Subject: Linear axes for our carton-closing stations

Hello,

We run parcel depots and build and repair our own carton-closing stations. We need a belt-driven linear module with one moving table. We fit the motor ourselves. We expect to take 2,000 a year.

The table carries a steel platen of 25 kg, lying level and centred, with its centre of mass no more than 20 mm above the table. It needs 250 mm of usable stroke, covered in half a second with the platen on, and must push with 200 N. Our motors give up to 4 N m, and our controllers are set for 95 mm per turn. It should return to a position within 0.1 mm.

The bay is 600 mm long and 120 mm wide, input shaft included, and the table may stand at most 75 mm above the mounting surface. One person lifts the module in, so keep it under 3.5 kg without the motor.

It has to fit what we stock:
- The fixed body is 50 mm wide. Our feet hold it from the sides with M5 square nuts, 13.5 mm above the base, anywhere along its middle 350 mm. Our switches use M3 square nuts.
- The motor bracket has four M5 holes on a 55 mm circle. The coupling takes a plain 12 mm shaft, 25 mm long.
- The platen has M6 holes at 36 x 68 mm.

The stations run two shifts in carton dust, at 5 to 40 °C. Our technicians must be able to tighten the belt and take play out of the guide on the machine with hand tools, and to change the belt without unbolting the module.

The maker is a precision machining shop. It doesn't cut gear or belt teeth, and its two fitters have no time to match parts to each other.

Regards,
Depot Engineering

The designer's answer:

**What the platen and the half second ask for**

Covering 250 mm in 0.5 s, speeding up for half the way and braking for the rest, takes 4 x 0.25 / 0.5² = 4 m/s² and peaks at 1 m/s. Platen and carriage, about 26 kg, then need 104 N, so the 200 N push sets the drive.

The platen weighs about 250 N, or 62 N per roller if four rollers carry it. Braking and pushing add a pitching moment.

**95 mm per turn picks the belt**

The lead must be a whole number of teeth. Of the common 3, 5 and 8 mm pitches only 5 mm divides 95, giving 19 teeth and a pitch radius of 15.12 mm. The push needs 200 x 0.01512 = 3.0 N m. At 4 N m the belt pulls 265 N, which leaves 65 N for wipers, rollers and bearings.

The belt is HTD 5M, 20 mm wide, in polyurethane with steel cords. Belt and pulleys are bought, since the shop cuts no teeth. I set 250 N of tension, so the slack side keeps at least 50 N at full push, before drag. If the carriage jams at 4 N m, the tight side can reach 250 + 265 = 515 N.

**A 50 mm body with the belt inside**

The belt pulls in a 25 mm channel on top of the rail and returns through a hollow 34 mm wide. A return under the rail would be in the way of the mounting surface.

Stroke 250, table 110, two 10 mm caps and two 6.5 mm buffers add up to 393 mm, so the rail is 400 mm long. With two 60 mm housings the module is 520 mm long.

**Guiding beside the belt**

A size 15 ball rail would have to sit beside the 20 mm belt, off the middle. It also needs a milled seat with a row of screws, and its block has to be greased again in service. Bushes on 10 mm shafts held only at their ends would sag: 125 N in the middle of 400 mm gives 125 x 400³ / (48 x 210,000 x 491) = 1.6 mm.

So each 10 mm hardened shaft is seated along its whole length in the rail, under a 1.5 mm lip, and four V-groove rollers grip the pair from outside. The shafts slide into a loose seat, and a wheel then caulks a groove below them that closes the seat. No hardened steel is drilled. The lip's grip, estimated at 18 N per mm, is still to be tested. The shafts are 0.3 mm shorter than the rail; cooling from 20 to 5 °C takes up only 0.07 mm of that.

The rollers stand 82 mm apart along the rail and 67 mm across. A 200 N push at the platen's centre of mass, 41 mm above the belt's pitch line, adds 200 N x 41 mm / 82 mm / 2 = 50 N, so the worst roller carries 112 N in service. The 120° vee turns this into 112 / tan 30° = 194 N sideways, and the 14.5 mm reach tips the roller with 1.6 N m. That calls for a double-row roller; this one is rated at 1,620 N static and greased for life.

**Taking out play from outside**

The two far rollers sit on fixed studs in reamed seats. The near two must move, because nobody will match parts. Eccentric studs are usual, but their flats would be hidden behind the carriage's skirt. Instead each near stud screws into a square steel slider in a pocket. A set screw in the carriage's side pushes it toward the rail, with 0.6 mm of room either way, and a lock nut in a well in the table holds it.

**Tension in the carriage, one housing for both ends**

A sliding idler axle would need slots and a second kind of housing. With the tensioner in the carriage, both ends use the same housing, turned round, with the same cover, pulley and bearings.

Each belt end lies in a clamp with seven grooves, 515 / 7 = 74 N per tooth. Two M4 screws draw the clamp inward by about 3 mm, reached with a hex key through the end cap. The belt pulls 9.4 mm below these screws, so the clamp bears on the carriage's roof and on two ledges, and the screws carry only pull. At 250 N, 300 mm of belt sounds at about 93 Hz, which is how it is set.

**Pulley shafts**

In a jam the two spans pull at most 515 + 250 = 765 N, or 380 N on each 6001 bearing, against a static rating of about 2.4 kN. The 12 mm input shaft sees 4,000 / 339 = 12 MPa in torsion. A key drives the pulley; retaining compound takes out its play. The idler carries no torque and needs only the compound.

**Ends of travel and dust**

Four polyurethane buffers meet the end caps. A pair stops the load from 0.5 m/s: 0.5 x 26 x 0.5² = 3.2 J over about 3.5 mm, a mean of about 0.9 kN. If the force rises evenly it peaks near 1.8 kN, 54 mm up. Tipping the housing about its lower edge puts 1.8 x 54 / (2 x 30) = 1.6 kN on each upper M4 screw, which clamps with about 3.1 kN at 2.5 N m. A 2 mm steel plate behind each cap carries the blow across the clamp's pocket into the carriage. Oiled felts in the caps wipe the shafts.

**How the pieces are made**

- Rail, housings and carriage are sawn from 6063-T6 extrusions. At 2,000 modules the dies pay, and slots and grooves come free as long as they run lengthwise.
- Covers are turned, and clamps and pads milled, from 6061-T6. The pulley shafts are C45, turned and ground.
- Studs are headed from 23MnB4 with rolled threads. Sliders are turned from square bar.
- Caps are moulded in PA6, since their pockets and bosses would take long to mill.

**Assembly and service**

The shafts are caulked in, the carriage is slid on and its play taken out. Then come the housings, the pulley sets from the side, and the open clamps. The belt's tip goes into the drive housing, and turning the input shaft carries it round. The carriage is rolled 45 mm off each clamp so that the pad can be screwed down in the open. Caps and buffers go on last. A belt change repeats the later steps with the housings in place.

No cables are fitted. Switches go in the rail's upper slot, and a flag on two M3 holes in the carriage's side.

**Check against the request**

- Stroke: met, 257 mm between buffers.
- 95 mm per turn: met, 19 teeth x 5 mm.
- 200 N: met on paper, 3.0 N m before losses; drag to be tested.
- Half a second with 25 kg: met on paper at 104 N plus drag, of the 265 N that 4 N m gives.
- 25 kg over two shifts: roller life to be tested. So is a buffer stop from 0.5 m/s, which puts 62 + 1,800 x 32 / 82 / 2 = 410 N on a roller.
- Return within 0.1 mm: to be tested.
- Space: met, 520 x 100 x 66 mm of 600 x 120 x 75 mm, shaft included; the longer rail may add up to 80 mm.
- Mass: about 3.15 of 3.5 kg by estimate, met with the 400 mm rail. Another 80 mm of rail, shafts and belt would add 0.28 kg, which leaves 0.07 kg for larger buffers; to be weighed with the longer one. If that is too heavy, the rail or housings must lose metal.
- 50 mm body, feet, switches, bracket, coupling and platen holes: met, with M5 slots 13.5 mm up and M3 slots 24 mm up along the whole rail, four M5 holes on a 55 mm circle, a plain 12 x 25 mm shaft end and M6 holes at 36 x 68 mm. The carriage's skirts pass 29.5 mm above the base, so the buyer must still tell us how high the feet and switches stand.
- Dust and temperature: bearings and rollers are sealed; wiper life, and the belt in its open channel, to be tested. At 5 °C the aluminium frame shrinks more than the belt's steel cords, so the slack side loses some or even all of its 50 N; how much has to be worked out from the belt's stiffness, and the set tension raised to suit.
- Tightening the belt in place: met, with a hex key long enough to reach in under the platen.
- Changing the belt in place: met, but the platen must come off first, since the clamps are opened from above. At 25 kg and 40 mm thick it is about 280 mm square, so it hangs over the table's ends, and two technicians must lift it off.
- Taking out play in place: met, but here too the platen must come off first, since it covers the two wells.
- Shop limits: met; belt and pulleys are bought, the clamps' grooves are plain 3.2 mm cross holes cut open by the trough, and play is adjusted out.

Trade-offs:
- The buffers are no crash stop: at 1 m/s the load holds four times their energy, 13 J, and limit switches alone can't end such a run, since at 265 N it takes 13 J / 265 N = 49 mm to stop, the stroke leaves 3.5 mm at each end, and after a power cut nothing brakes. A safe stop from full speed is therefore missed. Before release the module needs buffers that take 13 J at about 1.8 kN, on a longer rail; the bay has 80 mm to spare. If the force rises evenly, they must give 2 x 13 J / 1.8 kN = 14 mm. Squeezed as hard as now, 3.5 mm in 9 mm, a plain buffer would be 37 mm long and only 12 mm thick, and would bend aside. A guided buffer or a hydraulic damper, its seat in the housing and the rail's length have to be worked out, and the stop tested. The model still has the 400 mm rail and the 6.5 mm buffers.
- The upper two screws of each housing lie behind its pulley, so a housing comes off only after its pulley set.
- The belt can drive the motor back, so upright use needs a motor brake.
- The clamps' hold at 515 N is to be tested.

design.py (build123d, millimetres) builds the pieces and their assembly, and ends with product, the parts list, where each made piece names the folder of its shop programs. Its other words: bodies: what moves as one, the first standing still; joins: how the copies of a body hold; joints: a tree, each at 0 in the pose drawn; stops: copies that meet at the end of a range; couples: gears, screws, belts and cables; order: each copy with the way it comes from, and how far; show: about six seconds of the product at work; set: formed after fitting; in_place: wound, tied or threaded where it sits; carries: the load of its use; yearly: how many are made in a year; spec: the ratings, loads, sizes and flows of such a product; tools: tool points with their payload. Part 1 of 2:

FILE: design.py
"""Toothed-belt linear module: 50 mm frame, 95 mm lead, 250 mm stroke, sold without a motor.

X runs along the rail from the drive housing, Y along the input shaft, Z up from the rail's underside.
"""
from functools import cache
from math import cos, degrees, pi, radians, sin, sqrt, tan

from build123d import *


# ---- Frame
WIDTH = 50
RAIL_L = 400
BLOCK = 60                                   # length and height of an end housing
AXIS_Z = BLOCK / 2
CENTRES = RAIL_L + BLOCK                     # from pulley to pulley
FLUTE_R, FLUTE_DEPTH, FLUTE_PITCH = 0.5, 0.3, 1.5   # fine grooves on housings and carriage
DIE_R = 0.4                                  # least corner radius of an extrusion
EDGE, LEAD_IN = 0.4, 0.3                     # broken edges; lead-ins on small seats
POINT = 140                                  # drill points
PITCH = {3: 0.5, 4: 0.7, 5: 0.8, 6: 1.0}     # ISO metric coarse threads
CORE = {3: 2.5, 4: 3.3, 5: 4.2, 6: 5.0}
CLEAR = {3: 3.2, 4: 4.5}

# ---- Rail and guide shafts
GUIDE_D, GUIDE_Y, GUIDE_Z = 10, 19, 40.5
GUIDE_L = RAIL_L - 0.3
LIP_T, LIP_ANGLE = 1.5, 65                   # the lip over each shaft, and where it ends
# A shaft slides in on a seat that is extruded low. A wheel then caulks a groove in under it, which drives the seat up and the shaft
# against its lip: the lip is sprung open, and grips with about 18 N on each mm of length
SEAT_DROP, LIP_GRIP = 0.35, 0.1              # as extruded, the seat's edge is so much lower and the lip's radius so much smaller
CAULK_Z, CAULK_W, CAULK_DEPTH = 34.1, 1.3, 1.5
WAIST_Y, SHELF_Z, SHELF_RISE = 20, 27.8, 1
CHANNEL_Z = 36                               # floor under the belt
VOID_Y, WALL = 17, 2.5                       # hollow for the returning belt
FOOT_Z, SWITCH_Z = 13.5, 24
SLOT_M5 = (5.3, 1.8, 8.5, 4.2)               # T-slot for DIN 562 M5 square nuts: mouth, lip, width and depth behind it
SLOT_M3 = (3.3, 1.4, 5.8, 2.5)               # the same for DIN 562 M3
RAIL_FLUTES, RAIL_FLUTE_Z, RAIL_FLUTE_R, RAIL_FLUTE_DEPTH = 5, 5.5, 1.5, 0.12
PORTS = [(y, z) for z in (6, AXIS_Z) for y in (-6, 6)]   # screw channels
PORT_BOSS, PORT_SLIT, PORT_TAP = 7.6, 1.5, 12
DOWELS = [(y, 4.5) for y in (-19, 19)]
DOWEL_D, DOWEL_L, DOWEL_DRILL, DOWEL_FIT = 4, 12, 3.8, 0.02
DOWEL_SLOT = 4.6                             # one hole of each housing is a slot, which takes up the error in their pitch

# ---- Belt (HTD 5M) and pulleys
BELT_PITCH, BELT_W, BELT_T = 5, 20, 3.8
TOOTH_H, TOOTH_R, CORD = 2.1, 1.5, 0.57      # CORD: from the land between the teeth to the pitch line
TEETH = 19
LEAD = TEETH * BELT_PITCH
PITCH_R = LEAD / (2 * pi)
PULLEY_R = PITCH_R - CORD
BACK_R = PULLEY_R + BELT_T - TOOTH_H
TIP_R = PULLEY_R - TOOTH_H
PULLEY_W, GROOVE_R, GROOVE_DEPTH, GROOVE_FLARE, CREST_R = 21, 1.6, 2.2, 6, 0.4
FLANGE_D, FLANGE_T, PULLEY_HUB_D, PULLEY_L = 33, 1.3, 16.5, 24.9

# ---- Pulley shafts and bearings (6001)
SHAFT_D, SHAFT_OUT, SHAFT_FIT = 12, 25, 0.02
CENTRE_HOLE_D, CENTRE_HOLE_L = 3, 5
HUB_D, HUB_L = 14, 25
KEY_W, KEY_L, KEY_SUNK, KEYWAY_TO = 5, 16, 3, 9.3   # DIN 6885 A 5 x 5
BEARING_D, BEARING_W, BEARING_RING_D = 28, 8, 17.1
SEAT_Y = HUB_L / 2 + BEARING_W
JOURNAL_Y = SEAT_Y + 0.5

# ---- End housing and bearing cover
BLOCK_R, BLOCK_FLUTES = 2, 10
MOUNT_PCD, MOUNT_TAP = 55, 8                 # four M5 for the motor bracket
EYE_D = 16
COVER_D, COVER_T, COVER_GAP, COVER_PCD, COVER_TAP = 46, 5.5, 0.2, 41, 6.5
COVER_HEAD_D, COVER_HEAD_H = 6, 3
CHAMBER_D, SPIGOT_PLAY, END_FLOAT = 35, 0.03, 0.25
RELIEF_D, RELIEF = 21, 0.8                   # clears the inner ring
WINDOW_Z, WINDOW_H, WINDOW_DEPTH = 14, 6.4, 27   # the belt's two ways in, which run into the chamber's wall without a step
WINDOW_LEAD_IN = {1: 0.6, -1: 3.2}           # upper and lower; the lower one lifts the belt's tip off the rail's bosses
ACCESS_D, PORT_GRIP = 7.5, 7.5
NOTCHES = [(FOOT_Z, 10, 7, SLOT_M5), (SWITCH_Z, 6.6, 6, SLOT_M3)]   # nuts are tilted in here: height, width, length, and the slot that it serves
NOTCH_R = 1.6
NOTCH_SIDE_STEP, NOTCH_FLOOR_STEP = 0.1, 0.4   # behind its mouth a notch is a little smaller than its slot, so a nut meets no edge
BUFFER_Y, BUFFER_Z, BUFFER_TAP = 19, 54, 6.5
BUFFER_D, BUFFER_TIP_D, BUFFER_L, BUFFER_FOOT = 12, 10, 6.5, 3
# A buffer's floor is sunk into the housing, so it gives 4.8 before its screw's head is reached. A pair stops the full load
# from 0.5 m/s in 3.5, but not from 1 m/s, where the load holds four times the energy; limit switches alone can't end such a run
BUFFER_FLOOR, BUFFER_RECESS_D, BUFFER_SEAT_D, BUFFER_PLAY = 2.5, 6.2, 9, 0.2

# ---- Carriage
CARRIAGE_X = 163
TABLE_L, TABLE_W, TABLE_Z, TABLE_R = 110, 100, 66, 3
BAND_Y, BAND_SLOPE, BAND_DEPTH = 16.5, 2, 1.2
SKIRT_Z, SKIRT_T = 29.5, 4
SIDE_SLOT_Z, SIDE_FLUTES, SIDE_FLUTE_Z = 56.5, 7, 37.5
FLAG_Z = (34, 42)
LOAD_X, LOAD_Y, CORNER_X, CORNER_Y, TABLE_TAP = 18, 34, 51, 40, 10
UNDER_Z = 46.5
TUNNEL_Y, ROOF_Z, VAULT_Z = 14.3, 60, 47.7   # the tunnel over the belt, and the vaults over the rail's lips
LEDGE_Y, LEDGE_Z, LEDGE_T = 12.2, 47.7, 1.6  # the belt clamps' tails slide on these
POCKET_X, POCKET_Y, POCKET_R = 19.5, 23.6, 3.2   # a pocket at each end takes a clamp's head
WELL_D, WELL_Z = 16.5, 53.5
PRELOAD_Z, PRELOAD_L = 48.8, 8               # set screws that push the near rollers against their shaft

# ---- Rollers and their adjustment
ROLLER_BORE, ROLLER_D, ROLLER_W, ROLLER_VEE, ROLLER_RING_D = 7, 22, 11, 120, 11   # track roller LV20/7
ROLLER_REACH = 14.5                          # from its axis to the guide shaft's
ROLLER_X, ROLLER_Y = 41, GUIDE_Y + ROLLER_REACH
STUD_D, STUD_PLAY, FIXED_STUD_L, NUT_STUD_L = 6, 0.03, 27, 30
STUD_HEAD_H, STUD_KEY, STUD_SOCKET = 4.5, 5, 2.8
STUD_SEAT_D, STUD_SEAT_L, STUD_PILOT_L, STUD_CONE = ROLLER_BORE - 0.02, 9, 15.5, 30   # lengths from the head
FIXED_THREAD_AT, NUT_THREAD_AT = 17.2, 11.4
PILOT_DEPTH = 6                              # reamed seats of the fixed studs
SHIM_D, SHIM_T = 12, 0.5                     # DIN 988, over the fixed rollers
# Each near stud is screwed tight into a square slider, which seats its roller and keeps it from turning with the lock nut
SLIDER_W, SLIDER_D, SLIDER_T, SLIDER_PLAY, SLIDER_TRAVEL, STUD_SLOT_W = 14, 16, 4.5, 0.2, 0.6, 6.4
WASHER_BORE, WASHER_D, WASHER_T = 6.4, 12, 1.6   # ISO 7089 M6

# ---- Belt clamps, which also tension the belt
GRIP_TEETH = 7
CLAMP_L = GRIP_TEETH * BELT_PITCH
CLAMP_X = 2.5 * BELT_PITCH                   # its inner end; each clamp can go 3 further in, or 3.5 out
CLAMP_PLAY, CLAMP_R = 0.3, 1.5
TAIL_L, EAR_L, EAR_LEAD_IN = 12, 8, 1
NOSE_L, NOSE_BEVEL = 2.5, 2                  # the tail's nose lifts a loose clamp off the rail's lips onto the ledges
KEEL_Y, KEEL_Z, TROUGH_Y, CREST_Z, PAD_SEAT_Z = 11.8, 38.2, 10.3, 44.2, 52.2
BELT_SQUEEZE = 0.15                          # the pad seats on the clamp with the belt squeezed so much; the teeth carry the pull
PAD_Z = AXIS_Z + BACK_R - BELT_SQUEEZE
PAD_PLAY, LUG_L, LUG_Y, LUG_T, GRIP_SCREW_Y = 0.05, 11, 16.6, 3.5, 13.6
TENSION_Y, TENSION_Z, TENSION_HOLE_D, TENSION_TAP = 19, 54.5, CLEAR[4], 16

# ---- End caps and wipers
CAP_T, CAP_W, CAP_Z0, CAP_Z1, CAP_R = 10, 99.6, 30, 64.7, 3
BEVEL_IN, BEVEL_L, BEVEL_BLEND = 2.3, 3, 4
ARCH_Z, ARCH_Y, ARCH_R = 48.3, 25.1, 7
ARCH_FOOT_Y, ARCH_WAIST_Z = 24.1, (33.5, 39)   # the opening closes in under the shafts
CAP_SCREW_Y, CAP_SCREW_Z, CAP_SCREW_D, CAP_TAP, CAP_DRILL = 32, 53.5, 7.5, 6.6, 7.8
KEY_HOLE_D = 5.2                             # a hex key reaches the tension screws here
CAP_WALL, BOSS_WALL, CAP_FLOOR, CAP_FILLET, DRAFT = 2, 1.6, 2.5, 0.6, 1
RIB_T = 1.1                                  # where a buffer strikes, a boss and two ribs carry the face through to the backing plate
BACKING_T, BACKING_PLAY = 2, 0.2             # the steel plate that closes a cap's back
SLEEVE_BORE, SLEEVE_D, SLEEVE_PLAY = 4.2, 6, 0.1   # steel sleeves take the cap screws' force
FELT_T, TONGUE_W, TONGUE_Y, FELT_PRESS = 6, 8, 22, 0.7

TRAVEL_END = BUFFER_L + CAP_T + TABLE_L / 2
TRAVEL = (TRAVEL_END - CARRIAGE_X, RAIL_L - TRAVEL_END - CARRIAGE_X)

# Bought screws: head diameter, head height, key
CAP_SCREW = {3: (5.5, 3, 2.5), 4: (7, 4, 3)}            # ISO 4762
BUTTON_SCREW = {3: (5.7, 1.65, 2)}                      # ISO 7380
SET_SCREW_KEY = {3: 1.5}                                # ISO 4026

UP = (Align.CENTER, Align.CENTER, Align.MIN)
DOWN = (Align.CENTER, Align.CENTER, Align.MAX)
SIDES = (-1, 1)


def polar(r, angle, centre=(0, 0)):
    return centre[0] + r * cos(radians(angle)), centre[1] + r * sin(radians(angle))


def drill_depth(size, tap_depth):
    """A blind tapped hole is drilled three pitches deeper than its thread."""
    return tap_depth + 3 * PITCH[size]


@cache
def drilled(d, depth, mouth=0, top_d=0, top_depth=0):
    """What a drill takes out below z = 0, with its point; top_d and top_depth: a thread or reamed length; mouth: its countersink."""
    r, top = d / 2, (top_d or d) / 2
    rim = [(top + 2 * mouth, mouth), (top, -mouth)] if mouth else [(top, 0)]
    step = [(top, -top_depth), (r, -top_depth)] if top_d else []
    with BuildPart() as hole:
        with BuildSketch(Plane.XZ):
            Polygon((0, mouth), *rim, *step, (r, -depth), (0, -depth - r / tan(radians(POINT / 2))), align=None)
        revolve(axis=Axis.Z)
    return hole.part


def tapped(size, depth):
    """A blind tapped hole, countersunk at its mouth."""
    return drilled(CORE[size], drill_depth(size, depth), EDGE, size, depth)


@cache
def rounded(*corners):
    """A face through corners (u, v) or (u, v, radius)."""
    with BuildSketch() as face:
        Polygon(*[c[:2] for c in corners], align=None)
        for u, v, r in [c for c in corners if len(c) == 3]:
            fillet(face.vertices().sort_by_distance((u, v, 0))[0], r)
    shape = face.sketch.face()
    return shape if shape.normal_at().Z > 0 else -shape


def t_slot(side_y, z, mouth, lip, width, depth):
    """The section of a T-slot that opens at side_y toward +u."""
    upper = [(side_y + 1, mouth / 2 + 1), (side_y, mouth / 2 + 1), (side_y, mouth / 2, DIE_R), (side_y - lip, mouth / 2, DIE_R),
             (side_y - lip, width / 2, DIE_R), (side_y - lip - depth, width / 2, DIE_R)]
    return rounded(*[(c[0], z + c[1], *c[2:]) for c in upper], *[(c[0], z - c[1], *c[2:]) for c in reversed(upper)])


def flutes(count, middle):
    return [middle + (k - (count - 1) / 2) * FLUTE_PITCH for k in range(count)]


def end_plane(x, way):
    """A plane on an end face, with its normal pointing out along X."""
    return Plane((x, 0, 0), x_dir=(0, way, 0), z_dir=(way, 0, 0))


def side_plane(y, way):
    """A plane on a side face, with its normal pointing out along Y."""
    return Plane((0, y, 0), x_dir=(-way, 0, 0), z_dir=(0, way, 0))


# ---------------------------------------------------------------- rail
def rail_section(blank=False):
    """blank: as it is extruded, before the guide shafts are caulked in."""
    guide, seat_r = (GUIDE_Y, GUIDE_Z), GUIDE_D / 2
    tight, drop = (LIP_GRIP, SEAT_DROP) if blank else (0, 0)
    lip, inner_r, lip_r = (GUIDE_Y - tight, GUIDE_Z), seat_r - tight, seat_r - tight + LIP_T
    lip_end = 180 - (180 - LIP_ANGLE) * (seat_r + LIP_T / 2) / (inner_r + LIP_T / 2)
    waist_top = (WAIST_Y, GUIDE_Z - sqrt(seat_r ** 2 - (WAIST_Y - GUIDE_Y) ** 2) - drop)
    with BuildSketch() as section:
        with BuildLine():
            FilletPolyline((0, 0), (WIDTH / 2, 0), (WIDTH / 2, SHELF_Z), (WAIST_Y, SHELF_Z + SHELF_RISE), waist_top, radius=2 * DIE_R)
            ThreePointArc(waist_top, polar(seat_r + drop / 2, 225, guide), polar(seat_r, 180, guide))
            ThreePointArc(polar(inner_r, 180, lip), polar(inner_r, 120, lip), polar(inner_r, lip_end, lip))
            SagittaArc(polar(inner_r, lip_end, lip), polar(lip_r, lip_end, lip), -0.4 * LIP_T)
            ThreePointArc(polar(lip_r, lip_end, lip), polar(lip_r, 120, lip), polar(lip_r, 180, lip))
            FilletPolyline(polar(lip_r, 180, lip), (GUIDE_Y - seat_r - LIP_T, CHANNEL_Z), (0, CHANNEL_Z), radius=1)
            Line((0, CHANNEL_Z), (0, 0))
        make_face()
        if not blank:
            add(rounded((WAIST_Y, CAULK_Z - CAULK_W / 2), (WAIST_Y, CAULK_Z + CAULK_W / 2), (WAIST_Y - CAULK_DEPTH, CAULK_Z, DIE_R / 2)), mode=Mode.SUBTRACT)
        add(t_slot(WIDTH / 2, FOOT_Z, *SLOT_M5), mode=Mode.SUBTRACT)
        add(t_slot(WIDTH / 2, SWITCH_Z, *SLOT_M3), mode=Mode.SUBTRACT)
        with Locations([(WIDTH / 2 + RAIL_FLUTE_R - RAIL_FLUTE_DEPTH, z) for z in flutes(RAIL_FLUTES, RAIL_FLUTE_Z)]):
            Circle(RAIL_FLUTE_R, mode=Mode.SUBTRACT)
        mirror(about=Plane.YZ)
        with BuildSketch(mode=Mode.SUBTRACT) as void:
            with Locations((0, CHANNEL_Z / 2)):
                Rectangle(2 * VOID_Y, CHANNEL_Z - 2 * WALL)
            with Locations(PORTS + DOWELS):
                Circle(PORT_BOSS / 2, mode=Mode.SUBTRACT)
            for y, z in PORTS:
                with Locations((y, z + (PORT_BOSS / 2 if z > CHANNEL_Z / 2 else -PORT_BOSS / 2))):
                    Rectangle(PORT_BOSS, PORT_BOSS, mode=Mode.SUBTRACT)
            fillet([v for v in void.vertices() if min(v.Y - WALL, CHANNEL_Z - WALL - v.Y, VOID_Y - abs(v.X)) < 0.01], 1)
        with Locations(PORTS):
            Circle(CORE[4] / 2, mode=Mode.SUBTRACT)
        with Locations([(y, z + (-PORT_BOSS / 3 if z > CHANNEL_Z / 2 else PORT_BOSS / 3)) for y, z in PORTS]):
            Rectangle(PORT_SLIT, PORT_BOSS / 2, mode=Mode.SUBTRACT)
    return section.sketch


def machined_rail(blank):
    with BuildPart() as rail:
        extrude(Plane.YZ * rail_section(blank), RAIL_L, dir=(1, 0, 0))
        for end in (end_plane(0, -1), end_plane(RAIL_L, 1)):
            with Locations(end), Locations(PORTS):
                Hole(4 / 2, PORT_TAP)
            with Locations(end), Locations(DOWELS):
                add(drilled(DOWEL_DRILL, DOWEL_L / 2 + 0.5, EDGE, DOWEL_D - DOWEL_FIT, DOWEL_L / 2), mode=Mode.SUBTRACT)
    return rail.part


def make_rail():
    return machined_rail(blank=False)


def make_guide_shaft():
    with BuildPart() as shaft:
        Cylinder(GUIDE_D / 2, GUIDE_L, align=UP)
        chamfer(shaft.edges().filter_by(GeomType.CIRCLE), EDGE)
    return shaft.part


# ---------------------------------------------------------------- pulley ends
# Both ends use the same housing, cover, pulley and bearings; the idler's are turned round, so its cover is on the far side
def housing_section():
    with BuildSketch() as section:
        RectangleRounded(WIDTH, BLOCK, BLOCK_R)
        with Locations([(y, BLOCK / 2 + FLUTE_R - FLUTE_DEPTH) for y in flutes(BLOCK_FLUTES, 0)]):
            Circle(FLUTE_R, mode=Mode.SUBTRACT)
    return section.sketch


def notch_levels(width, slot):
    """Width and depth of a notch's mouth, and of the part behind it that leads a nut into its slot."""
    _, lip, slot_w, slot_depth = slot
    return [(width, lip), (slot_w - 2 * NOTCH_SIDE_STEP, lip + slot_depth - NOTCH_FLOOR_STEP)]


def make_end_housing():
    """Built about the pulley's axis; the rail is toward +X, the cover toward -Y."""
    front, inner, outer = side_plane(-WIDTH / 2, -1), end_plane(BLOCK / 2, 1), end_plane(-BLOCK / 2, -1)
    with BuildPart() as housing:
        with BuildSketch(Plane.YZ):
            RectangleRounded(WIDTH, BLOCK, BLOCK_R)
        extrude(amount=BLOCK / 2, both=True)
        chamfer(housing.faces().filter_by(Axis.X).edges(), EDGE)
        extrude(Plane.YZ * housing_section(), BLOCK, both=True, mode=Mode.INTERSECT)
        # Cover recess, pulley chamber and bearing seat, in line
        steps = [(0, -WIDTH / 2), (COVER_D / 2 + COVER_GAP, -WIDTH / 2), (COVER_D / 2 + COVER_GAP, COVER_T - WIDTH / 2),
                 (CHAMBER_D / 2 + EDGE, COVER_T - WIDTH / 2), (CHAMBER_D / 2, COVER_T - WIDTH / 2 + EDGE), (CHAMBER_D / 2, HUB_L / 2),
                 (BEARING_D / 2 + EDGE, HUB_L / 2), (BEARING_D / 2, HUB_L / 2 + EDGE), (BEARING_D / 2, SEAT_Y), (RELIEF_D / 2, SEAT_Y),
                 (RELIEF_D / 2, SEAT_Y + RELIEF), (EYE_D / 2, SEAT_Y + RELIEF), (EYE_D / 2, WIDTH / 2 - EDGE), (EYE_D / 2 + EDGE, WIDTH / 2), (0, WIDTH / 2)]
        revolve(rounded(*steps), Axis.Y, mode=Mode.SUBTRACT)
        with Locations(front), PolarLocations(COVER_PCD / 2, 4):
            Hole(COVER_HEAD_D / 2, COVER_T)
        with Locations(front.offset(-COVER_T)), PolarLocations(COVER_PCD / 2, 4):
            add(drilled(CORE[3], drill_depth(3, COVER_TAP), 0, 3, COVER_TAP), mode=Mode.SUBTRACT)
        for way in SIDES:
            side = side_plane(way * WIDTH / 2, way)
            with Locations(side), PolarLocations(MOUNT_PCD / 2, 4, 45):
                add(drilled(CORE[5], drill_depth(5, MOUNT_TAP), 0, 5, MOUNT_TAP), mode=Mode.SUBTRACT)
            for z, mouth, length, slot in NOTCHES:
                for width, depth in notch_levels(mouth, slot):
                    with BuildSketch(side), Locations((-way * BLOCK / 2, z - AXIS_Z)):
                        RectangleRounded(2 * length, width, NOTCH_R)
                    extrude(amount=-depth, mode=Mode.SUBTRACT)
        for way, lead_in in WINDOW_LEAD_IN.items():
            with BuildSketch(inner), Locations((0, way * WINDOW_Z)):
                SlotOverall(HUB_L, WINDOW_H)
            extrude(amount=-WINDOW_DEPTH, mode=Mode.SUBTRACT)
            with BuildSketch(inner.offset(-lead_in)), Locations((0, way * WINDOW_Z)):
                SlotOverall(HUB_L, WINDOW_H)
            extrude(amount=lead_in, taper=-45, mode=Mode.SUBTRACT)
        with Locations(outer), Locations([(y, z - AXIS_Z) for y, z in PORTS]):
            CounterBoreHole(CLEAR[4] / 2, ACCESS_D / 2, BLOCK - PORT_GRIP)
        with Locations(inner):
            with Locations([(y, z - AXIS_Z) for y, z in DOWELS]):
                add(drilled(DOWEL_DRILL, DOWEL_L / 2 + 2, EDGE, DOWEL_D + DOWEL_FIT, DOWEL_L / 2 + 1), mode=Mode.SUBTRACT)
            with Locations([(way * BUFFER_Y, BUFFER_Z - AXIS_Z) for way in SIDES]):
                Hole(BUFFER_SEAT_D / 2, BUFFER_FLOOR)
                with Locations((0, 0, -BUFFER_FLOOR)):
                    add(tapped(3, BUFFER_TAP), mode=Mode.SUBTRACT)
        with BuildSketch(inner), Locations((DOWELS[1][0], DOWELS[1][1] - AXIS_Z)):
            SlotOverall(DOWEL_SLOT, DOWEL_D + DOWEL_FIT)
        extrude(amount=-DOWEL_L / 2 - 1, mode=Mode.SUBTRACT)
    return housing.part


COVER_L = WIDTH / 2 - HUB_L / 2
COVER_SEAT_Z = WIDTH / 2 - SEAT_Y - END_FLOAT
SPIGOT_D = CHAMBER_D - SPIGOT_PLAY


def make_bearing_cover():
    """The outer face is at z = 0, the spigot points to +Z."""
    with BuildPart() as cover:
        Cylinder(COVER_D / 2, COVER_T, align=UP)
        Cylinder(SPIGOT_D / 2, COVER_L, align=UP)
        with Locations((0, 0, COVER_L)):
            CounterBoreHole(EYE_D / 2, BEARING_D / 2, COVER_L - COVER_SEAT_Z)
            Hole(RELIEF_D / 2, COVER_L - COVER_SEAT_Z + RELIEF)
        levels = cover.edges().filter_by(GeomType.CIRCLE).group_by(Axis.Z)
        chamfer(levels[0] + levels[-1], EDGE)
        with Locations(Plane.YX), PolarLocations(COVER_PCD / 2, 4):
            CounterBoreHole(CLEAR[3] / 2, COVER_HEAD_D / 2, COVER_HEAD_H)
    return cover.part


JOURNAL_D, STUB_D, HUB_FIT_D = SHAFT_D + SHAFT_FIT / 2, SHAFT_D - SHAFT_FIT / 2, HUB_D - SHAFT_FIT
STUB_END = WIDTH / 2 + SHAFT_OUT


def pulley_shaft(stub):
    """Built about the belt's middle plane, along Z; stub: with the keyway, and the plain end for the motor's coupling."""
    with BuildPart() as shaft:
        Cylinder(JOURNAL_D / 2, 2 * JOURNAL_Y)
        if stub:
            Cylinder(STUB_D / 2, STUB_END, align=UP)
        ends = shaft.edges().filter_by(GeomType.CIRCLE).group_by(Axis.Z)
        chamfer(ends[0] + ends[-1], EDGE)
        hub = Cylinder(HUB_FIT_D / 2, HUB_L, mode=Mode.PRIVATE)
        add(hub.chamfer(LEAD_IN, None, hub.edges().filter_by(GeomType.CIRCLE)))
        if stub:
            with BuildSketch(Plane.YZ.offset(HUB_D / 2 - KEY_SUNK)):
                SlotOverall(KEY_L, KEY_W, rotation=90)
            extrude(amount=KEY_W, mode=Mode.SUBTRACT)
            with Locations((0, 0, STUB_END)):
                add(drilled(CENTRE_HOLE_D, CENTRE_HOLE_L, LEAD_IN), mode=Mode.SUBTRACT)
    return shaft.part


def make_input_shaft():
    return pulley_shaft(True)


def make_idler_shaft():
    return pulley_shaft(False)


def make_buffer():
    """The housing's face is at z = 0. A straight foot, then a cone."""
    recess, spigot, lean = BUFFER_RECESS_D / 2, (BUFFER_SEAT_D - BUFFER_PLAY) / 2, tan(radians(DRAFT))
    with BuildPart() as buffer:
        with BuildSketch(Plane.XZ):
            Polygon((CLEAR[3] / 2, -BUFFER_FLOOR), (spigot - BUFFER_FLOOR * lean, -BUFFER_FLOOR), (spigot, 0), (BUFFER_D / 2, 0), (BUFFER_D / 2 - BUFFER_FOOT * lean, BUFFER_FOOT),
                    (BUFFER_TIP_D / 2, BUFFER_L), (recess + BUFFER_L * lean, BUFFER_L), (recess, 0), (CLEAR[3] / 2, 0), align=None)
        revolve(axis=Axis.Z)
    return buffer.part


# ---------------------------------------------------------------- carriage
def carriage_section():
    side = TABLE_W / 2
    with BuildSketch() as section:
        add(rounded((0, ROOF_Z), (TUNNEL_Y, ROOF_Z, 1), (TUNNEL_Y, LEDGE_Z, DIE_R), (LEDGE_Y, LEDGE_Z, DIE_R), (LEDGE_Y, LEDGE_Z - LEDGE_T, DIE_R),
                    (TUNNEL_Y, LEDGE_Z - LEDGE_T, 1), (GUIDE_Y - 2, VAULT_Z, 1), (GUIDE_Y + 3, VAULT_Z, 1), (GUIDE_Y + 4, UNDER_Z, 1),
                    (side - SKIRT_T, UNDER_Z, 1), (side - SKIRT_T, SKIRT_Z, DIE_R), (side, SKIRT_Z, DIE_R),
                    (side, TABLE_Z, TABLE_R), (BAND_Y, TABLE_Z, 1), (BAND_Y - BAND_SLOPE, TABLE_Z - BAND_DEPTH, 1), (0, TABLE_Z - BAND_DEPTH)))
        add(t_slot(side, SIDE_SLOT_Z, *SLOT_M3), mode=Mode.SUBTRACT)
        with Locations([(side + FLUTE_R - FLUTE_DEPTH, z) for z in flutes(SIDE_FLUTES, SIDE_FLUTE_Z)]):
            Circle(FLUTE_R, mode=Mode.SUBTRACT)
        mirror(about=Plane.YZ)
    return section.sketch


WELLS = [(way * ROLLER_X, -ROLLER_Y) for way in SIDES]
FIXED_STUDS = [(way * ROLLER_X, ROLLER_Y) for way in SIDES]
LOAD_HOLES = [(a * LOAD_X, b * LOAD_Y) for a in SIDES for b in SIDES]
CORNER_HOLES = [(a * CORNER_X, b * CORNER_Y) for a in SIDES for b in SIDES]
KEY_HOLES = [(way * TENSION_Y, TENSION_Z) for way in SIDES]
SLIDER_SEAT_Z = UNDER_Z + SLIDER_T
SLIDER_POCKET = (SLIDER_W + SLIDER_PLAY, SLIDER_W + 2 * SLIDER_TRAVEL)
PRELOAD_WALL = TABLE_W / 2 - ROLLER_Y - SLIDER_POCKET[1] / 2


def make_carriage():
    """Built about its middle, at its height over the rail."""
    with BuildPart() as carriage:
        extrude(Plane.YZ * carriage_section(), TABLE_L / 2, both=True)
        with Locations(Plane.XY.offset(TABLE_Z)):
            with Locations(LOAD_HOLES):
                add(tapped(6, TABLE_TAP), mode=Mode.SUBTRACT)
            with Locations(CORNER_HOLES):
                add(tapped(5, TABLE_TAP), mode=Mode.SUBTRACT)
            with Locations(FIXED_STUDS):
                CounterSinkHole(STUD_D / 2, STUD_D / 2 + EDGE, TABLE_Z - UNDER_Z, 90)
            with Locations(WELLS):
                CounterSinkHole(WELL_D / 2, WELL_D / 2 + EDGE, TABLE_Z - WELL_Z, 90)
        with Locations([Location((x, y, UNDER_Z), (180, 0, 0)) for x, y in FIXED_STUDS]):
            CounterSinkHole((STUD_D + STUD_PLAY) / 2, STUD_D / 2 + LEAD_IN, PILOT_DEPTH, 90)
        # Under each well, the pocket of a roller slider and the slot for its stud
        with BuildSketch(Plane.XY.offset(UNDER_Z)), Locations(WELLS):
            RectangleRounded(*SLIDER_POCKET, POCKET_R)
        extrude(amount=SLIDER_T, mode=Mode.SUBTRACT)
        with BuildSketch(Plane.XY.offset(UNDER_Z + EDGE)), Locations(WELLS):
            RectangleRounded(*SLIDER_POCKET, POCKET_R)
        extrude(amount=-EDGE, taper=-45, mode=Mode.SUBTRACT)
        with BuildSketch(Plane.XY.offset(SLIDER_SEAT_Z)), Locations(WELLS):
            SlotCenterToCenter(2 * SLIDER_TRAVEL, STUD_SLOT_W, rotation=90)
        extrude(amount=WELL_Z - SLIDER_SEAT_Z, mode=Mode.SUBTRACT)
        # Pockets of the belt clamps; the tension screws go into the metal between them
        with BuildSketch(Plane.XY.offset(ROOF_Z)), Locations([(way * TABLE_L / 2, 0) for way in SIDES]):
            RectangleRounded(TABLE_L - 2 * POCKET_X, 2 * POCKET_Y, POCKET_R)
        extrude(amount=SKIRT_Z - ROOF_Z, mode=Mode.SUBTRACT)
        for way in SIDES:
            with Locations(end_plane(way * POCKET_X, way)), Locations(KEY_HOLES):
                add(tapped(4, TENSION_TAP), mode=Mode.SUBTRACT)
            with Locations(end_plane(way * TABLE_L / 2, way)), Locations([(s * CAP_SCREW_Y, CAP_SCREW_Z) for s in SIDES]):
                add(drilled(CORE[4], CAP_DRILL, EDGE, 4, CAP_TAP), mode=Mode.SUBTRACT)
            with Locations(side_plane(way * TABLE_W / 2, way)), Locations([(0, z) for z in FLAG_Z]):
                CounterSinkHole(3 / 2, 3 / 2 + EDGE, SKIRT_T, 90)
        with Locations(side_plane(-TABLE_W / 2, -1)), Locations([(x, PRELOAD_Z) for x, _ in WELLS]):
            CounterSinkHole(3 / 2, 3 / 2 + EDGE, PRELOAD_WALL, 90)
    return carriage.part


STUD_NECK_D = STUD_D - 0.65 * PITCH[STUD_D]   # the thread is rolled up from this diameter
STUD_TIP = 0.7


def stud_side(length, thread_at, stock=0, thread_d=STUD_D):
    """Corners (r, z) of a stud's shank from its head down, with a pilot if its thread begins beyond that; stock: what is left on the seats for grinding."""
    seat, pilot, neck, run = STUD_SEAT_D / 2 + stock, STUD_D / 2 + stock, STUD_NECK_D / 2, 1 / tan(radians(STUD_CONE))
    steps = [(neck, -STUD_SEAT_L - (STUD_SEAT_D / 2 - neck) * run)]
    if thread_at > STUD_PILOT_L:
        steps = [(pilot, -STUD_SEAT_L - (seat - pilot - stock) * run), (pilot, stock * run - STUD_PILOT_L), (neck, -STUD_PILOT_L - (STUD_D / 2 - neck) * run)]
    thread = [(neck, -thread_at), (thread_d / 2, -thread_at)] if thread_d > STUD_NECK_D else []
    tip = STUD_D / 2 - STUD_TIP
    return [(seat, 0), (seat, stock * run - STUD_SEAT_L), *steps, *thread, (thread_d / 2, thread_d / 2 - tip - length), (tip, -length), (0, -length)]


STUD_HEAD = [(0, STUD_HEAD_H), (ROLLER_RING_D / 2 - EDGE, STUD_HEAD_H), (ROLLER_RING_D / 2, STUD_HEAD_H - EDGE), (ROLLER_RING_D / 2, LEAD_IN), (ROLLER_RING_D / 2 - LEAD_IN, 0)]


def roller_stud(length, thread_at):
    """The head's underside is at z = 0. Below it come the roller's seat and the M6 thread."""
    with BuildPart() as stud:
        with BuildSketch(Plane.XZ):
            Polygon(*STUD_HEAD, *stud_side(length, thread_at), align=None)
        revolve(axis=Axis.Z)
        with BuildSketch(Plane.XY.offset(STUD_HEAD_H)):
            RegularPolygon(STUD_KEY / 2, 6, major_radius=False)
        extrude(amount=-STUD_SOCKET, mode=Mode.SUBTRACT)
    return stud.part


def make_fixed_stud():
    return roller_stud(FIXED_STUD_L, FIXED_THREAD_AT)


def make_adjustable_stud():
    return roller_stud(NUT_STUD_L, NUT_THREAD_AT)


SLIDER_H = SLIDER_T + SHIM_T


def make_roller_slider():
    """Square bar with its corners turned off. The boss, at z = 0, bears on the roller's inner ring; the back lies in the carriage."""
    with BuildPart() as slider:
        with BuildSketch(Plane.XZ):
            Polygon((STUD_D / 2 + EDGE, 0), (SHIM_D / 2, 0), (SHIM_D / 2, SHIM_T), (SLIDER_D / 2, SHIM_T), (SLIDER_D / 2, SLIDER_H - EDGE), (SLIDER_D / 2 - EDGE, SLIDER_H),
                    (STUD_D / 2, SLIDER_H), (STUD_D / 2, EDGE), align=None)
        revolve(axis=Axis.Z)
        Box(SLIDER_W, SLIDER_W, SLIDER_H, align=UP, mode=Mode.INTERSECT)
    return slider.part


# The belt pulls below the tension screws. A clamp's ears bear on the carriage's roof and its tail on the ledges, so it can't tip and bend them
HEAD_Y, TAIL_Y, EAR_Z = POCKET_Y - CLAMP_PLAY, TUNNEL_Y - CLAMP_PLAY, ROOF_Z
GROOVES_X = [(k + 0.5) * BELT_PITCH for k in range(GRIP_TEETH)]
GROOVES_Z = AXIS_Z + TIP_R + GROOVE_R
GRIP_SCREWS = [(CLAMP_L / 2, way * GRIP_SCREW_Y) for way in SIDES]


def make_belt_clamp():
    """Its keel's inner end is at x = 0. The belt's end lies in the trough, on seven grooves. The tension screws pull on its two ears, and its tail rests on the carriage's ledges."""
    half = [(-NOSE_L, TAIL_Y, CLAMP_R), (TAIL_L, TAIL_Y, POCKET_R), (TAIL_L, HEAD_Y, POCKET_R), (CLAMP_L, HEAD_Y)]
    with BuildPart() as clamp:
        extrude(Plane.XY.offset(LEDGE_Z) * rounded(*half, *[(c[0], -c[1], *c[2:]) for c in reversed(half)]), PAD_SEAT_Z - LEDGE_Z)
        with BuildSketch(Plane.XZ), Locations((-NOSE_L, LEDGE_Z)):
            Polygon((0, 0), (NOSE_BEVEL, 0), (0, NOSE_BEVEL), align=None)
        extrude(amount=HEAD_Y, both=True, mode=Mode.SUBTRACT)
        with Locations((CLAMP_L - EAR_L / 2, 0, PAD_SEAT_Z)):
            Box(EAR_L, 2 * HEAD_Y, EAR_Z - PAD_SEAT_Z, align=UP)
        chamfer(clamp.edges().group_by(Axis.Z)[-1].sort_by(Axis.X)[0], EAR_LEAD_IN)
        with Locations((CLAMP_L / 2, 0, KEEL_Z)):
            Box(CLAMP_L, 2 * KEEL_Y, LEDGE_Z - KEEL_Z, align=UP)
        # The grooves are holes across the keel, which the trough cuts open
        with Locations(Plane.XZ), Locations([(x, GROOVES_Z) for x in GROOVES_X]):
            Hole(GROOVE_R)
        with Locations((CLAMP_L / 2, 0, CREST_Z)):
            Box(CLAMP_L + 2 * NOSE_L, 2 * TROUGH_Y, EAR_Z - CREST_Z, align=UP, mode=Mode.SUBTRACT)
        with Locations(end_plane(CLAMP_L, 1)), Locations(KEY_HOLES):
            Hole(TENSION_HOLE_D / 2, EAR_L)
        with Locations([(x, y, PAD_SEAT_Z) for x, y in GRIP_SCREWS]):
            CounterSinkHole(3 / 2, 3 / 2 + LEAD_IN, PAD_SEAT_Z - LEDGE_Z, 90)
    return clamp.part


PAD_Y, PAD_TOP_Z = TROUGH_Y - PAD_PLAY, PAD_SEAT_Z + LUG_T


def pad_outline():
    quarter = [(CLAMP_L / 2, PAD_Y), (LUG_L / 2, PAD_Y, POCKET_R), (LUG_L / 2, LUG_Y, CLAMP_R)]
    half = quarter + [(-c[0], *c[1:]) for c in reversed(quarter)]
    return Pos(CLAMP_L / 2, 0) * rounded(*half, *[(c[0], -c[1], *c[2:]) for c in reversed(half)])


def make_pressure_pad():
    """Built in its clamp. It fills the trough over the belt, and its two lugs are screwed down on the clamp, metal to metal."""
    with BuildPart() as pad:
        with Locations((CLAMP_L / 2, 0, PAD_Z)):
            Box(CLAMP_L, 2 * PAD_Y, PAD_SEAT_Z - PAD_Z, align=UP)
        chamfer(pad.edges().group_by(Axis.Z)[0], EDGE)
        extrude(Plane.XY.offset(PAD_SEAT_Z) * pad_outline(), LUG_T)
        with Locations([(x, y, PAD_TOP_Z) for x, y in GRIP_SCREWS]):
            Hole(CLEAR[3] / 2, LUG_T)
    return pad.part


# The cap is built with its open back on z = 0 and its face toward +Z; its x and y are the carriage's Y and Z.
CAP_SCREWS = [(way * CAP_SCREW_Y, CAP_SCREW_Z) for way in SIDES]
CAP_DEPTH, BOSS_D, KEY_BOSS_D = CAP_T - CAP_WALL, CAP_SCREW_D + 2 * BOSS_WALL, KEY_HOLE_D + 2 * BOSS_WALL
CAP_SEAT = BACKING_T + CAP_FLOOR             # where the screws' heads bear


def cap_outline(inset=0):
    with BuildSketch() as outline, Locations((0, (CAP_Z0 + CAP_Z1) / 2)):
        RectangleRounded(CAP_W - 2 * inset, CAP_Z1 - CAP_Z0 - 2 * inset, max(CAP_R - inset, CAP_WALL))
    return outline.sketch


def cap_arch(wall=0):
    """The opening for rail and belt, or the back of the wall round it."""
    half = [(ARCH_FOOT_Y + wall, 0), (ARCH_FOOT_Y + wall, ARCH_WAIST_Z[0], ARCH_R), (ARCH_Y + wall, ARCH_WAIST_Z[1], ARCH_R), (ARCH_Y + wall, ARCH_Z + wall, ARCH_R + wall)]
    return rounded(*half, *[(-c[0], *c[1:]) for c in reversed(half)])


def pin(d):
    """A core pin with its draft, d across at its foot."""
    return Solid.make_cone(d / 2, d / 2 + CAP_T * tan(radians(DRAFT)), CAP_T)


@cache
def cap_skin():
    """The cap before it is cored out."""
    with BuildPart() as skin:
        extrude(cap_outline(), CAP_T, taper=DRAFT)
        front = skin.faces().sort_by(Axis.Z)[-1]
        chamfer(front.edges(), BEVEL_IN, BEVEL_L, reference=front)
        fillet(skin.edges().filter_by_position(Axis.Z, CAP_T - BEVEL_L - 0.2, CAP_T - BEVEL_L + 0.2), BEVEL_BLEND)
        extrude(cap_arch(), CAP_T, taper=-DRAFT, mode=Mode.SUBTRACT)
        with Locations(CAP_SCREWS):
            Hole((SLEEVE_D + SLEEVE_PLAY) / 2)
        with Locations([(y, z, CAP_SEAT) for y, z in CAP_SCREWS]):
            add(pin(CAP_SCREW_D), mode=Mode.SUBTRACT)
        with Locations(KEY_HOLES):
            add(pin(KEY_HOLE_D), mode=Mode.SUBTRACT)
    return skin.part


@cache
def cap_hollow():
    # What the core takes out of the cap's back: the plate's recess, and pockets with a window toward each guide shaft for the felt
    with BuildSketch() as pockets:
        add(cap_outline(CAP_WALL + BACKING_T * tan(radians(DRAFT))))
        add(cap_arch(CAP_WALL), mode=Mode.SUBTRACT)
        with Locations(CAP_SCREWS):
            Circle(BOSS_D / 2, mode=Mode.SUBTRACT)
        with Locations(KEY_HOLES):
            Circle(KEY_BOSS_D / 2, mode=Mode.SUBTRACT)
            Rectangle(RIB_T, CAP_Z1 - CAP_Z0, mode=Mode.SUBTRACT)
        with Locations([(way * (TENSION_Y + CAP_SCREW_Y) / 2, BUFFER_Z) for way in SIDES]):
            Rectangle(CAP_SCREW_Y - TENSION_Y, RIB_T, mode=Mode.SUBTRACT)
        with Locations([(way * (ARCH_Y + CAP_WALL / 2), GUIDE_Z) for way in SIDES]):
            Rectangle(3 * CAP_WALL, TONGUE_W + 0.3)
    with BuildPart() as hollow:
        for pocket in pockets.faces():
            rim = pocket.outer_wire().offset_2d(-CAP_WALL / 2, Kind.INTERSECTION).offset_2d(CAP_WALL / 2)   # with its corners rounded
            extrude(Plane.XY.offset(BACKING_T) * Face(rim), CAP_DEPTH - BACKING_T, dir=(0, 0, 1), taper=DRAFT)
        fillet(hollow.edges().group_by(Axis.Z)[-1], CAP_FILLET)
        extrude(cap_outline(CAP_WALL), BACKING_T, taper=DRAFT)
    return hollow.part


def make_end_cap():
    with BuildPart() as cap:
        add(cap_skin())
        add(cap_hollow(), mode=Mode.SUBTRACT)
    return cap.part


def backing_outline():
    with BuildSketch() as outline:
        add(cap_outline(CAP_WALL + BACKING_PLAY))
        add(cap_arch(), mode=Mode.SUBTRACT)
        fillet(outline.vertices().group_by(Axis.Y)[0].filter_by_position(Axis.X, -ARCH_Y, ARCH_Y), CAP_FILLET)
        with Locations(CAP_SCREWS + KEY_HOLES):
            Circle(CLEAR[4] / 2, mode=Mode.SUBTRACT)
    return outline.sketch


def make_backing_plate():
    """Shuts the felts into their cap, and carries the buffers' force across the clamp's pocket into the carriage."""
    with BuildPart() as plate:
        extrude(backing_outline(), BACKING_T)
    return plate.part


def felt_outline():
    """Fills one leg of a cap; its tongue presses on the guide shaft."""
    back, bottom, front = CAP_W / 2 - CAP_WALL - 0.1, CAP_Z0 + CAP_WALL + 0.1, ARCH_Y + CAP_WALL + 0.2
    top, low, high = CAP_SCREW_Z - BOSS_D / 2 - 0.2, GUIDE_Z - TONGUE_W / 2, GUIDE_Z + TONGUE_W / 2
    with BuildSketch() as outline:
        add(rounded((front, bottom, 1), (back, bottom, 2), (back, top, 2), (front, top, 1), (front, high), (TONGUE_Y, high), (TONGUE_Y, low), (front, low)))
        with Locations((GUIDE_Y - FELT_PRESS, GUIDE_Z)):
            Circle(GUIDE_D / 2, mode=Mode.SUBTRACT)
    return outline.sketch


def make_felt_wiper():
    with BuildPart() as felt:
        extrude(felt_outline(), FELT_T / 2, both=True)
    return felt.part


# ---------------------------------------------------------------- bought parts
FIRST_TOOTH = (BLOCK / 2 + CARRIAGE_X + CLAMP_X + GROOVES_X[0]) % BELT_PITCH   # from the top of the drive pulley
BELT_TEETH = 2 * CENTRES // BELT_PITCH + TEETH
GAP_TEETH = round(2 * CLAMP_X / BELT_PITCH)  # between the belt's two ends
DRIVE_TURN = degrees(FIRST_TOOTH / PITCH_R)
IDLER_TURN = degrees((FIRST_TOOTH - CENTRES % BELT_PITCH) / PITCH_R)


def belt_point(s, depth):
    """A point s along the pitch line from the top of the drive pulley, depth inside the land between the teeth."""
    back, s = divmod(s % (BELT_TEETH * BELT_PITCH), CENTRES + LEAD / 2)
    x, y = polar(PULLEY_R - depth, 90 - degrees(max(s - CENTRES, 0) / PITCH_R), (min(s, CENTRES), 0))
    return (CENTRES - x, -y) if back else (x, y)


def make_belt():
    root = TOOTH_H - TOOTH_R
    foot, blend = TOOTH_R + root, root * (1 - sqrt(0.5))
    arcs = [((-foot, 0), (-TOOTH_R - blend, blend), (-TOOTH_R, root)), ((-TOOTH_R, root), (0, TOOTH_H), (TOOTH_R, root)), ((TOOTH_R, root), (TOOTH_R + blend, blend), (foot, 0))]
    edges = []
    for k in range(BELT_TEETH):
        s = FIRST_TOOTH + k * BELT_PITCH
        edges += [Edge.make_three_point_arc(*[belt_point(s + along, depth) for along, depth in arc]) for arc in arcs]
        edges.append(Edge.make_line(belt_point(s + foot, 0), belt_point(s + BELT_PITCH - foot, 0)))
    with BuildSketch() as back, Locations((CENTRES / 2, 0)):
        SlotCenterToCenter(CENTRES, 2 * BACK_R)
    with BuildPart() as belt:
        extrude(Pos(0, 0, -BELT_W / 2) * Face(back.wire(), [Wire(edges)]), BELT_W, dir=(0, 0, 1), clean=False)
    return belt.part


def pulley_section():
    """19 round-bottomed grooves for an HTD 5M belt, the first on +X."""
    root = (PULLEY_R - GROOVE_DEPTH + GROOVE_R, 0)
    flank = polar(GROOVE_R, 90 + GROOVE_FLARE, root)
    mouth = polar(GROOVE_DEPTH, GROOVE_FLARE, flank)
    with BuildSketch() as groove:
        with BuildLine():
            ThreePointArc(flank, polar(GROOVE_R, 180, root), (flank[0], -flank[1]))
            Polyline(flank, mouth, (mouth[0], -mouth[1]), (flank[0], -flank[1]))
        make_face()
    with BuildSketch() as section:
        Circle(PULLEY_R)
        with PolarLocations(0, TEETH):
            add(groove.sketch, mode=Mode.SUBTRACT)
        fillet([v for v in section.vertices() if Vector(v).length > PULLEY_R - 0.01], CREST_R)
    return section.sketch


def make_pulley():
    """With its two flanges; its hub lies between the bearings' inner rings."""
    with BuildPart() as pulley:
        extrude(pulley_section(), PULLEY_W / 2, both=True)
        with Locations([(0, 0, way * (PULLEY_W + FLANGE_T) / 2) for way in SIDES]):
            add(Pos(0, 0, -FLANGE_T / 2) * ring(HUB_D, FLANGE_D, FLANGE_T, EDGE))
        Cylinder(PULLEY_HUB_D / 2, PULLEY_L)
        Hole(HUB_D / 2)
        chamfer(pulley.edges().filter_by(GeomType.CIRCLE).filter_by(lambda e: abs(e.radius - HUB_D / 2) < 0.01), LEAD_IN)
        Box(KEYWAY_TO, KEY_W, PULLEY_L, align=(Align.MIN, Align.CENTER, Align.CENTER), mode=Mode.SUBTRACT)
    return pulley.part


def ring(bore, outside, width, edge=0):
    with BuildPart() as part:
        Cylinder(outside / 2, width, align=UP)
        Hole(bore / 2)
        if edge:
            chamfer(part.edges().filter_by(GeomType.CIRCLE).filter_by(lambda e: e.radius > outside / 2 - 0.01), edge)
    return part.part


def make_bearing_inner():
    return ring(SHAFT_D, BEARING_RING_D, BEARING_W)


def make_bearing_outer():
    """With its two seals."""
    with BuildPart() as outer:
        add(ring(BEARING_RING_D + 0.1, BEARING_D, BEARING_W, 0.3))
        with Locations(Plane.YX, Plane.XY.offset(BEARING_W)):
            Hole(BEARING_D / 2 - 2, 0.3)
    return outer.part


def make_roller_inner():
    return ring(ROLLER_BORE, ROLLER_RING_D, ROLLER_W)


def make_roller_outer():
    """The vee touches its guide shaft on two lines."""
    root = ROLLER_REACH - GUIDE_D / 2 / sin(radians(ROLLER_VEE / 2))
    mouth = (ROLLER_D / 2 - root) * tan(radians(ROLLER_VEE / 2))
    bore, seal, rim = ROLLER_RING_D / 2 + 0.05, ROLLER_D / 2 - 3, ROLLER_D / 2
    half = [(bore, ROLLER_W / 2 - EDGE), (seal, ROLLER_W / 2 - EDGE), (seal, ROLLER_W / 2), (rim - EDGE, ROLLER_W / 2), (rim, ROLLER_W / 2 - EDGE), (rim, mouth)]
    with BuildPart() as roller:
        with BuildSketch(Plane.XZ), Locations((0, ROLLER_W / 2)):
            Polygon(*[(r, -z) for r, z in half], (root, 0), *reversed(half), align=None)
        revolve(axis=Axis.Z)
    return roller.part


def make_roller_shim():
    return ring(STUD_D + 0.1, SHIM_D, SHIM_T)


def make_nut_washer():
    return ring(WASHER_BORE, WASHER_D, WASHER_T)


def make_cap_sleeve():
    return ring(SLEEVE_BORE, SLEEVE_D, CAP_FLOOR)


def make_key():
    with BuildPart() as key:
        with BuildSketch(Plane.YZ.offset(HUB_D / 2 - KEY_SUNK)):
            SlotOverall(KEY_L, KEY_W, rotation=90)
        extrude(amount=KEY_W)
    return key.part


def make_dowel():
    with BuildPart() as dowel:
        Cylinder(DOWEL_D / 2, DOWEL_L, align=UP)
        chamfer(dowel.edges().filter_by(GeomType.CIRCLE), EDGE)
    return dowel.part


def screw(size, length, head=None, key=0, button=False):
    """The head's underside is at z = 0, the shank points down."""
    head_d, head_h = head or (0, 0)
    with BuildPart() as part:
        Cylinder(size / 2, length, align=DOWN)
        chamfer(part.edges().sort_by(Axis.Z)[0], 0.12 * size)
        if button:
            with BuildSketch(Plane.XZ):
                with BuildLine():
                    Polyline((0.35 * size, head_h), (0, head_h), (0, 0), (head_d / 2, 0), (head_d / 2, 0.15 * head_h))
                    RadiusArc((0.35 * size, head_h), (head_d / 2, 0.15 * head_h), 0.6 * head_d)
                make_face()
            revolve(axis=Axis.Z)
        elif head:
            Cylinder(head_d / 2, head_h, align=UP)
            chamfer(part.edges().sort_by(Axis.Z)[-1], 0.08 * size)
        with BuildSketch(Plane.XY.offset(head_h)):
            RegularPolygon(key / 2, 6, major_radius=False)
        extrude(amount=-(0.55 * head_h or 0.6 * size), mode=Mode.SUBTRACT)
    return part.part


def cap_screw(size, length):
    return screw(size, length, CAP_SCREW[size][:2], CAP_SCREW[size][2])


def button_screw(size, length):
    return screw(size, length, BUTTON_SCREW[size][:2], BUTTON_SCREW[size][2], button=True)


def set_screw(size, length):
    return screw(size, length, key=SET_SCREW_KEY[size])


def make_lock_nut():
    """ISO 7040 M6."""
    flats, steel, height = 10, 5.2, 7
    with BuildPart() as nut:
        with BuildSketch():
            RegularPolygon(flats / 2, 6, major_radius=False)
        extrude(amount=height)
        with BuildSketch(Plane.XZ):
            Polygon((STUD_D / 2, 0), (flats / 2, 0), (flats / 2 + 0.8, 0.6), (flats / 2 + 0.8, steel - 0.6), (flats / 2, steel), (flats / 2 - 0.3, steel),
                    (flats / 2 - 0.3, height - 0.7), (flats / 2 - 1, height), (STUD_D / 2, height), align=None)
        revolve(axis=Axis.Z, mode=Mode.INTERSECT)
    return nut.part

# ---------------------------------------------------------------- places
DRIVE = Location((-BLOCK / 2, 0, AXIS_Z))
IDLER = Location((RAIL_L + BLOCK / 2, 0, AXIS_Z), (0, 0, 180))
ENDS = (DRIVE, IDLER)
TO_COVER = Rot(90, 0, 0)                     # a piece's +Z toward the cover
SPINDLES = (DRIVE * TO_COVER * Rot(0, 0, 90 - DRIVE_TURN), IDLER * TO_COVER * Rot(0, 0, 90 + IDLER_TURN))
BOTH_WAYS = (Rot(0, 0, 0), Rot(0, 180, 0))
BEARINGS = [spindle * way * Pos(0, 0, HUB_L / 2) for spindle in SPINDLES for way in BOTH_WAYS]
CARRIAGE = Location((CARRIAGE_X, 0, 0))
HALVES = (CARRIAGE * Rot(0, 0, 180), CARRIAGE)   # toward the drive, toward the idler
CLAMPS = [half * Pos(CLAMP_X, 0, 0) for half in HALVES]
CAPS = [half * end_plane(TABLE_L / 2, 1).location for half in HALVES]
STUDS = [(CARRIAGE_X + x, y) for x, y in WELLS + FIXED_STUDS]
ROLLER_Z = GUIDE_Z - ROLLER_W / 2
INNER_FACE, OUTER_FACE = end_plane(BLOCK / 2, 1).location, end_plane(-BLOCK / 2, -1).location
BUFFERS = [end * INNER_FACE * Pos(way * BUFFER_Y, BUFFER_Z - AXIS_Z) for end in ENDS for way in SIDES]

if __name__ == "__main__":
    housing, cover, pulley = make_end_housing(), make_bearing_cover(), make_pulley()
    guide, dowel, buffer, inner, outer = make_guide_shaft(), make_dowel(), make_buffer(), make_bearing_inner(), make_bearing_outer()
    roller, roller_inner, shim, slider = make_roller_outer(), make_roller_inner(), make_roller_shim(), make_roller_slider()
    fixed_stud, adjustable_stud, washer, nut = make_fixed_stud(), make_adjustable_stud(), make_nut_washer(), make_lock_nut()
    clamp, pad, cap, felt, backing, sleeve = make_belt_clamp(), make_pressure_pad(), make_end_cap(), make_felt_wiper(), make_backing_plate(), make_cap_sleeve()
    m3x8, m4x10, m4x16, m4x40 = cap_screw(3, 8), cap_screw(4, 10), cap_screw(4, 16), cap_screw(4, 40)
    buffer_screw, preload_screw = button_screw(3, 8), set_screw(3, PRELOAD_L)
    assembly = Compound(children=[
        Location((0, 0, 0)) * make_rail(),  # Rail-1
        *[Location(((RAIL_L - GUIDE_L) / 2, way * GUIDE_Y, GUIDE_Z), (0, 90, 0)) * guide for way in SIDES],  # Guide shaft
        *[end * INNER_FACE * Pos(y, z - AXIS_Z, -DOWEL_L / 2) * dowel for end in ENDS for y, z in DOWELS],  # Dowel
        *[end * housing for end in ENDS],  # End housing
        *[end * OUTER_FACE * Pos(y, z - AXIS_Z, PORT_GRIP - BLOCK) * m4x16 for end in ENDS for y, z in PORTS],  # Housing screw
        *[end * Location((0, -WIDTH / 2, 0), (-90, 0, 0)) * cover for end in ENDS],  # Bearing cover
        *[end * TO_COVER * Pos(*polar(COVER_PCD / 2, 90 * k), WIDTH / 2 - COVER_HEAD_H) * m3x8 for end in ENDS for k in range(4)],  # Cover screw
        SPINDLES[0] * make_input_shaft(),  # Input shaft-1
        SPINDLES[1] * make_idler_shaft(),  # Idler shaft-1
        SPINDLES[0] * make_key(),  # Key-1
        *[spindle * pulley for spindle in SPINDLES],  # Pulley
        *[place * inner for place in BEARINGS],  # Bearing inner ring
        *[place * outer for place in BEARINGS],  # Bearing outer ring
        DRIVE * TO_COVER * make_belt(),  # Belt-1
        *[place * buffer for place in BUFFERS],  # Buffer
        *[place * buffer_screw for place in BUFFERS],  # Buffer screw
        CARRIAGE * make_carriage(),  # Carriage-1
        *[Pos(x, y, ROLLER_Z) * roller for x, y in STUDS],  # Track roller
        *[Pos(x, y, ROLLER_Z) * roller_inner for x, y in STUDS],  # Roller inner ring
        *[Pos(x, y, ROLLER_Z + ROLLER_W) * shim for x, y in STUDS[2:]],  # Roller shim
        *[Location((x, y, ROLLER_Z), (180, 0, 0)) * adjustable_stud for x, y in STUDS[:2]],  # Adjustable stud
        *[Location((x, y, ROLLER_Z), (180, 0, 0)) * fixed_stud for x, y in STUDS[2:]],  # Fixed stud
        *[Pos(x, y, ROLLER_Z + ROLLER_W) * slider for x, y in STUDS[:2]],  # Roller slider
        *[Pos(x, y, WELL_Z) * washer for x, y in STUDS[:2]],  # Nut washer
        *[Pos(x, y, WELL_Z + WASHER_T) * nut for x, y in STUDS[:2]],  # Lock nut
        *[Location((x, y - SLIDER_W / 2 - PRELOAD_L, PRELOAD_Z), (90, 0, 0)) * preload_screw for x, y in STUDS[:2]],  # Preload screw
        *[place * clamp for place in CLAMPS],  # Belt clamp
        *[place * pad for place in CLAMPS],  # Pressure pad
        *[place * Pos(x, y, PAD_TOP_Z) * m3x8 for place in CLAMPS for x, y in GRIP_SCREWS],  # Clamp screw
        *[place * end_plane(CLAMP_L, 1).location * Pos(y, z) * m4x40 for place in CLAMPS for y, z in KEY_HOLES],  # Tension screw
        *[place * cap for place in CAPS],  # End cap
        *[place * Pos(0, 0, BACKING_T + FELT_T / 2) * way * felt for place in CAPS for way in BOTH_WAYS],  # Felt wiper
        *[place * backing for place in CAPS],  # Backing plate
        *[place * Pos(y, z, BACKING_T) * sleeve for place in CAPS for y, z in CAP_SCREWS],  # Cap sleeve
        *[place * Pos(y, z, CAP_SEAT) * m4x10 for place in CAPS for y, z in CAP_SCREWS],  # Cap screw
    ])


def copies(name, *numbers):
    return [f"{name}-{n}" for n in numbers]


def every(name, count):
    return copies(name, *range(1, count + 1))


def made(folder, material, finish):
    return {"folder": folder, "material": material, "finish": finish}


def made_stud(folder, length, thread_at):
    thread = {"male": True, "d": STUD_D, "pitch": PITCH[STUD_D], "from": [0, 0, -thread_at], "to": [0, 0, -length]}
    return {**made(folder, "bolt steel 23MnB4", "zinc steel"), "threads": [thread]}


def spindle_body(shaft, n):
    return [shaft, f"Pulley-{n}", *copies("Bearing inner ring", 2 * n - 1, 2 * n)]


def pulley_steps(shaft, n):
    """One pulley set, built aside and pushed into its housing from the cover's side."""
    out, a, b = [0, -1 if n == 1 else 1, 0], 2 * n - 1, 2 * n
    back, radial = [-v for v in out], list((SPINDLES[n - 1] * Pos(1, 0, 0)).position - SPINDLES[n - 1].position)
    return [
        {"group": f"pulley set {n}", "steps": [
            {"put": [shaft]},
            *([{"put": ["Key-1"], "from": radial, "travel": 10}] if n == 1 else []),
            {"put": [f"Pulley-{n}"], "from": back, "travel": 40},
            {"put": [f"Bearing inner ring-{b}", f"Bearing outer ring-{b}"], "from": back, "travel": 20},
            {"put": [f"Bearing inner ring-{a}", f"Bearing outer ring-{a}"], "from": out, "travel": 50}]},
        {"put": [f"@pulley set {n}"], "from": out, "travel": 55},
        {"put": [f"Bearing cover-{n}"], "from": out, "travel": 45},
        {"put": copies("Cover screw", *range(4 * n - 3, 4 * n + 1)), "from": out, "travel": 20}]


def housing_steps(n):
    out = [-1 if n == 1 else 1, 0, 0]
    return [
        {"put": copies("Dowel", 2 * n - 1, 2 * n), "from": out, "travel": 15},
        {"put": [f"End housing-{n}"], "from": out, "travel": 20},
        {"put": copies("Housing screw", *range(4 * n - 3, 4 * n + 1)), "from": out, "travel": 75}]


def roller_steps(n):
    """An adjustable roller is built on its stud, and goes into the carriage from below."""
    return [
        {"group": f"roller set {n}", "steps": [
            {"put": [f"Adjustable stud-{n}"]},
            {"put": [f"Track roller-{n}", f"Roller inner ring-{n}"], "from": [0, 0, 1], "travel": 35},
            {"put": [f"Roller slider-{n}"], "from": [0, 0, 1], "travel": 25}]},
        {"put": [f"@roller set {n}"], "from": [0, 0, -1], "travel": 40}]


ROLLING_CARRIAGE = ["Carriage-1", *every("Roller inner ring", 4),
                    *[c for name in ("Fixed stud", "Roller shim", "Adjustable stud", "Roller slider", "Nut washer", "Lock nut", "Preload screw") for c in every(name, 2)]]
ROLL_ASIDE = 9 * BELT_PITCH
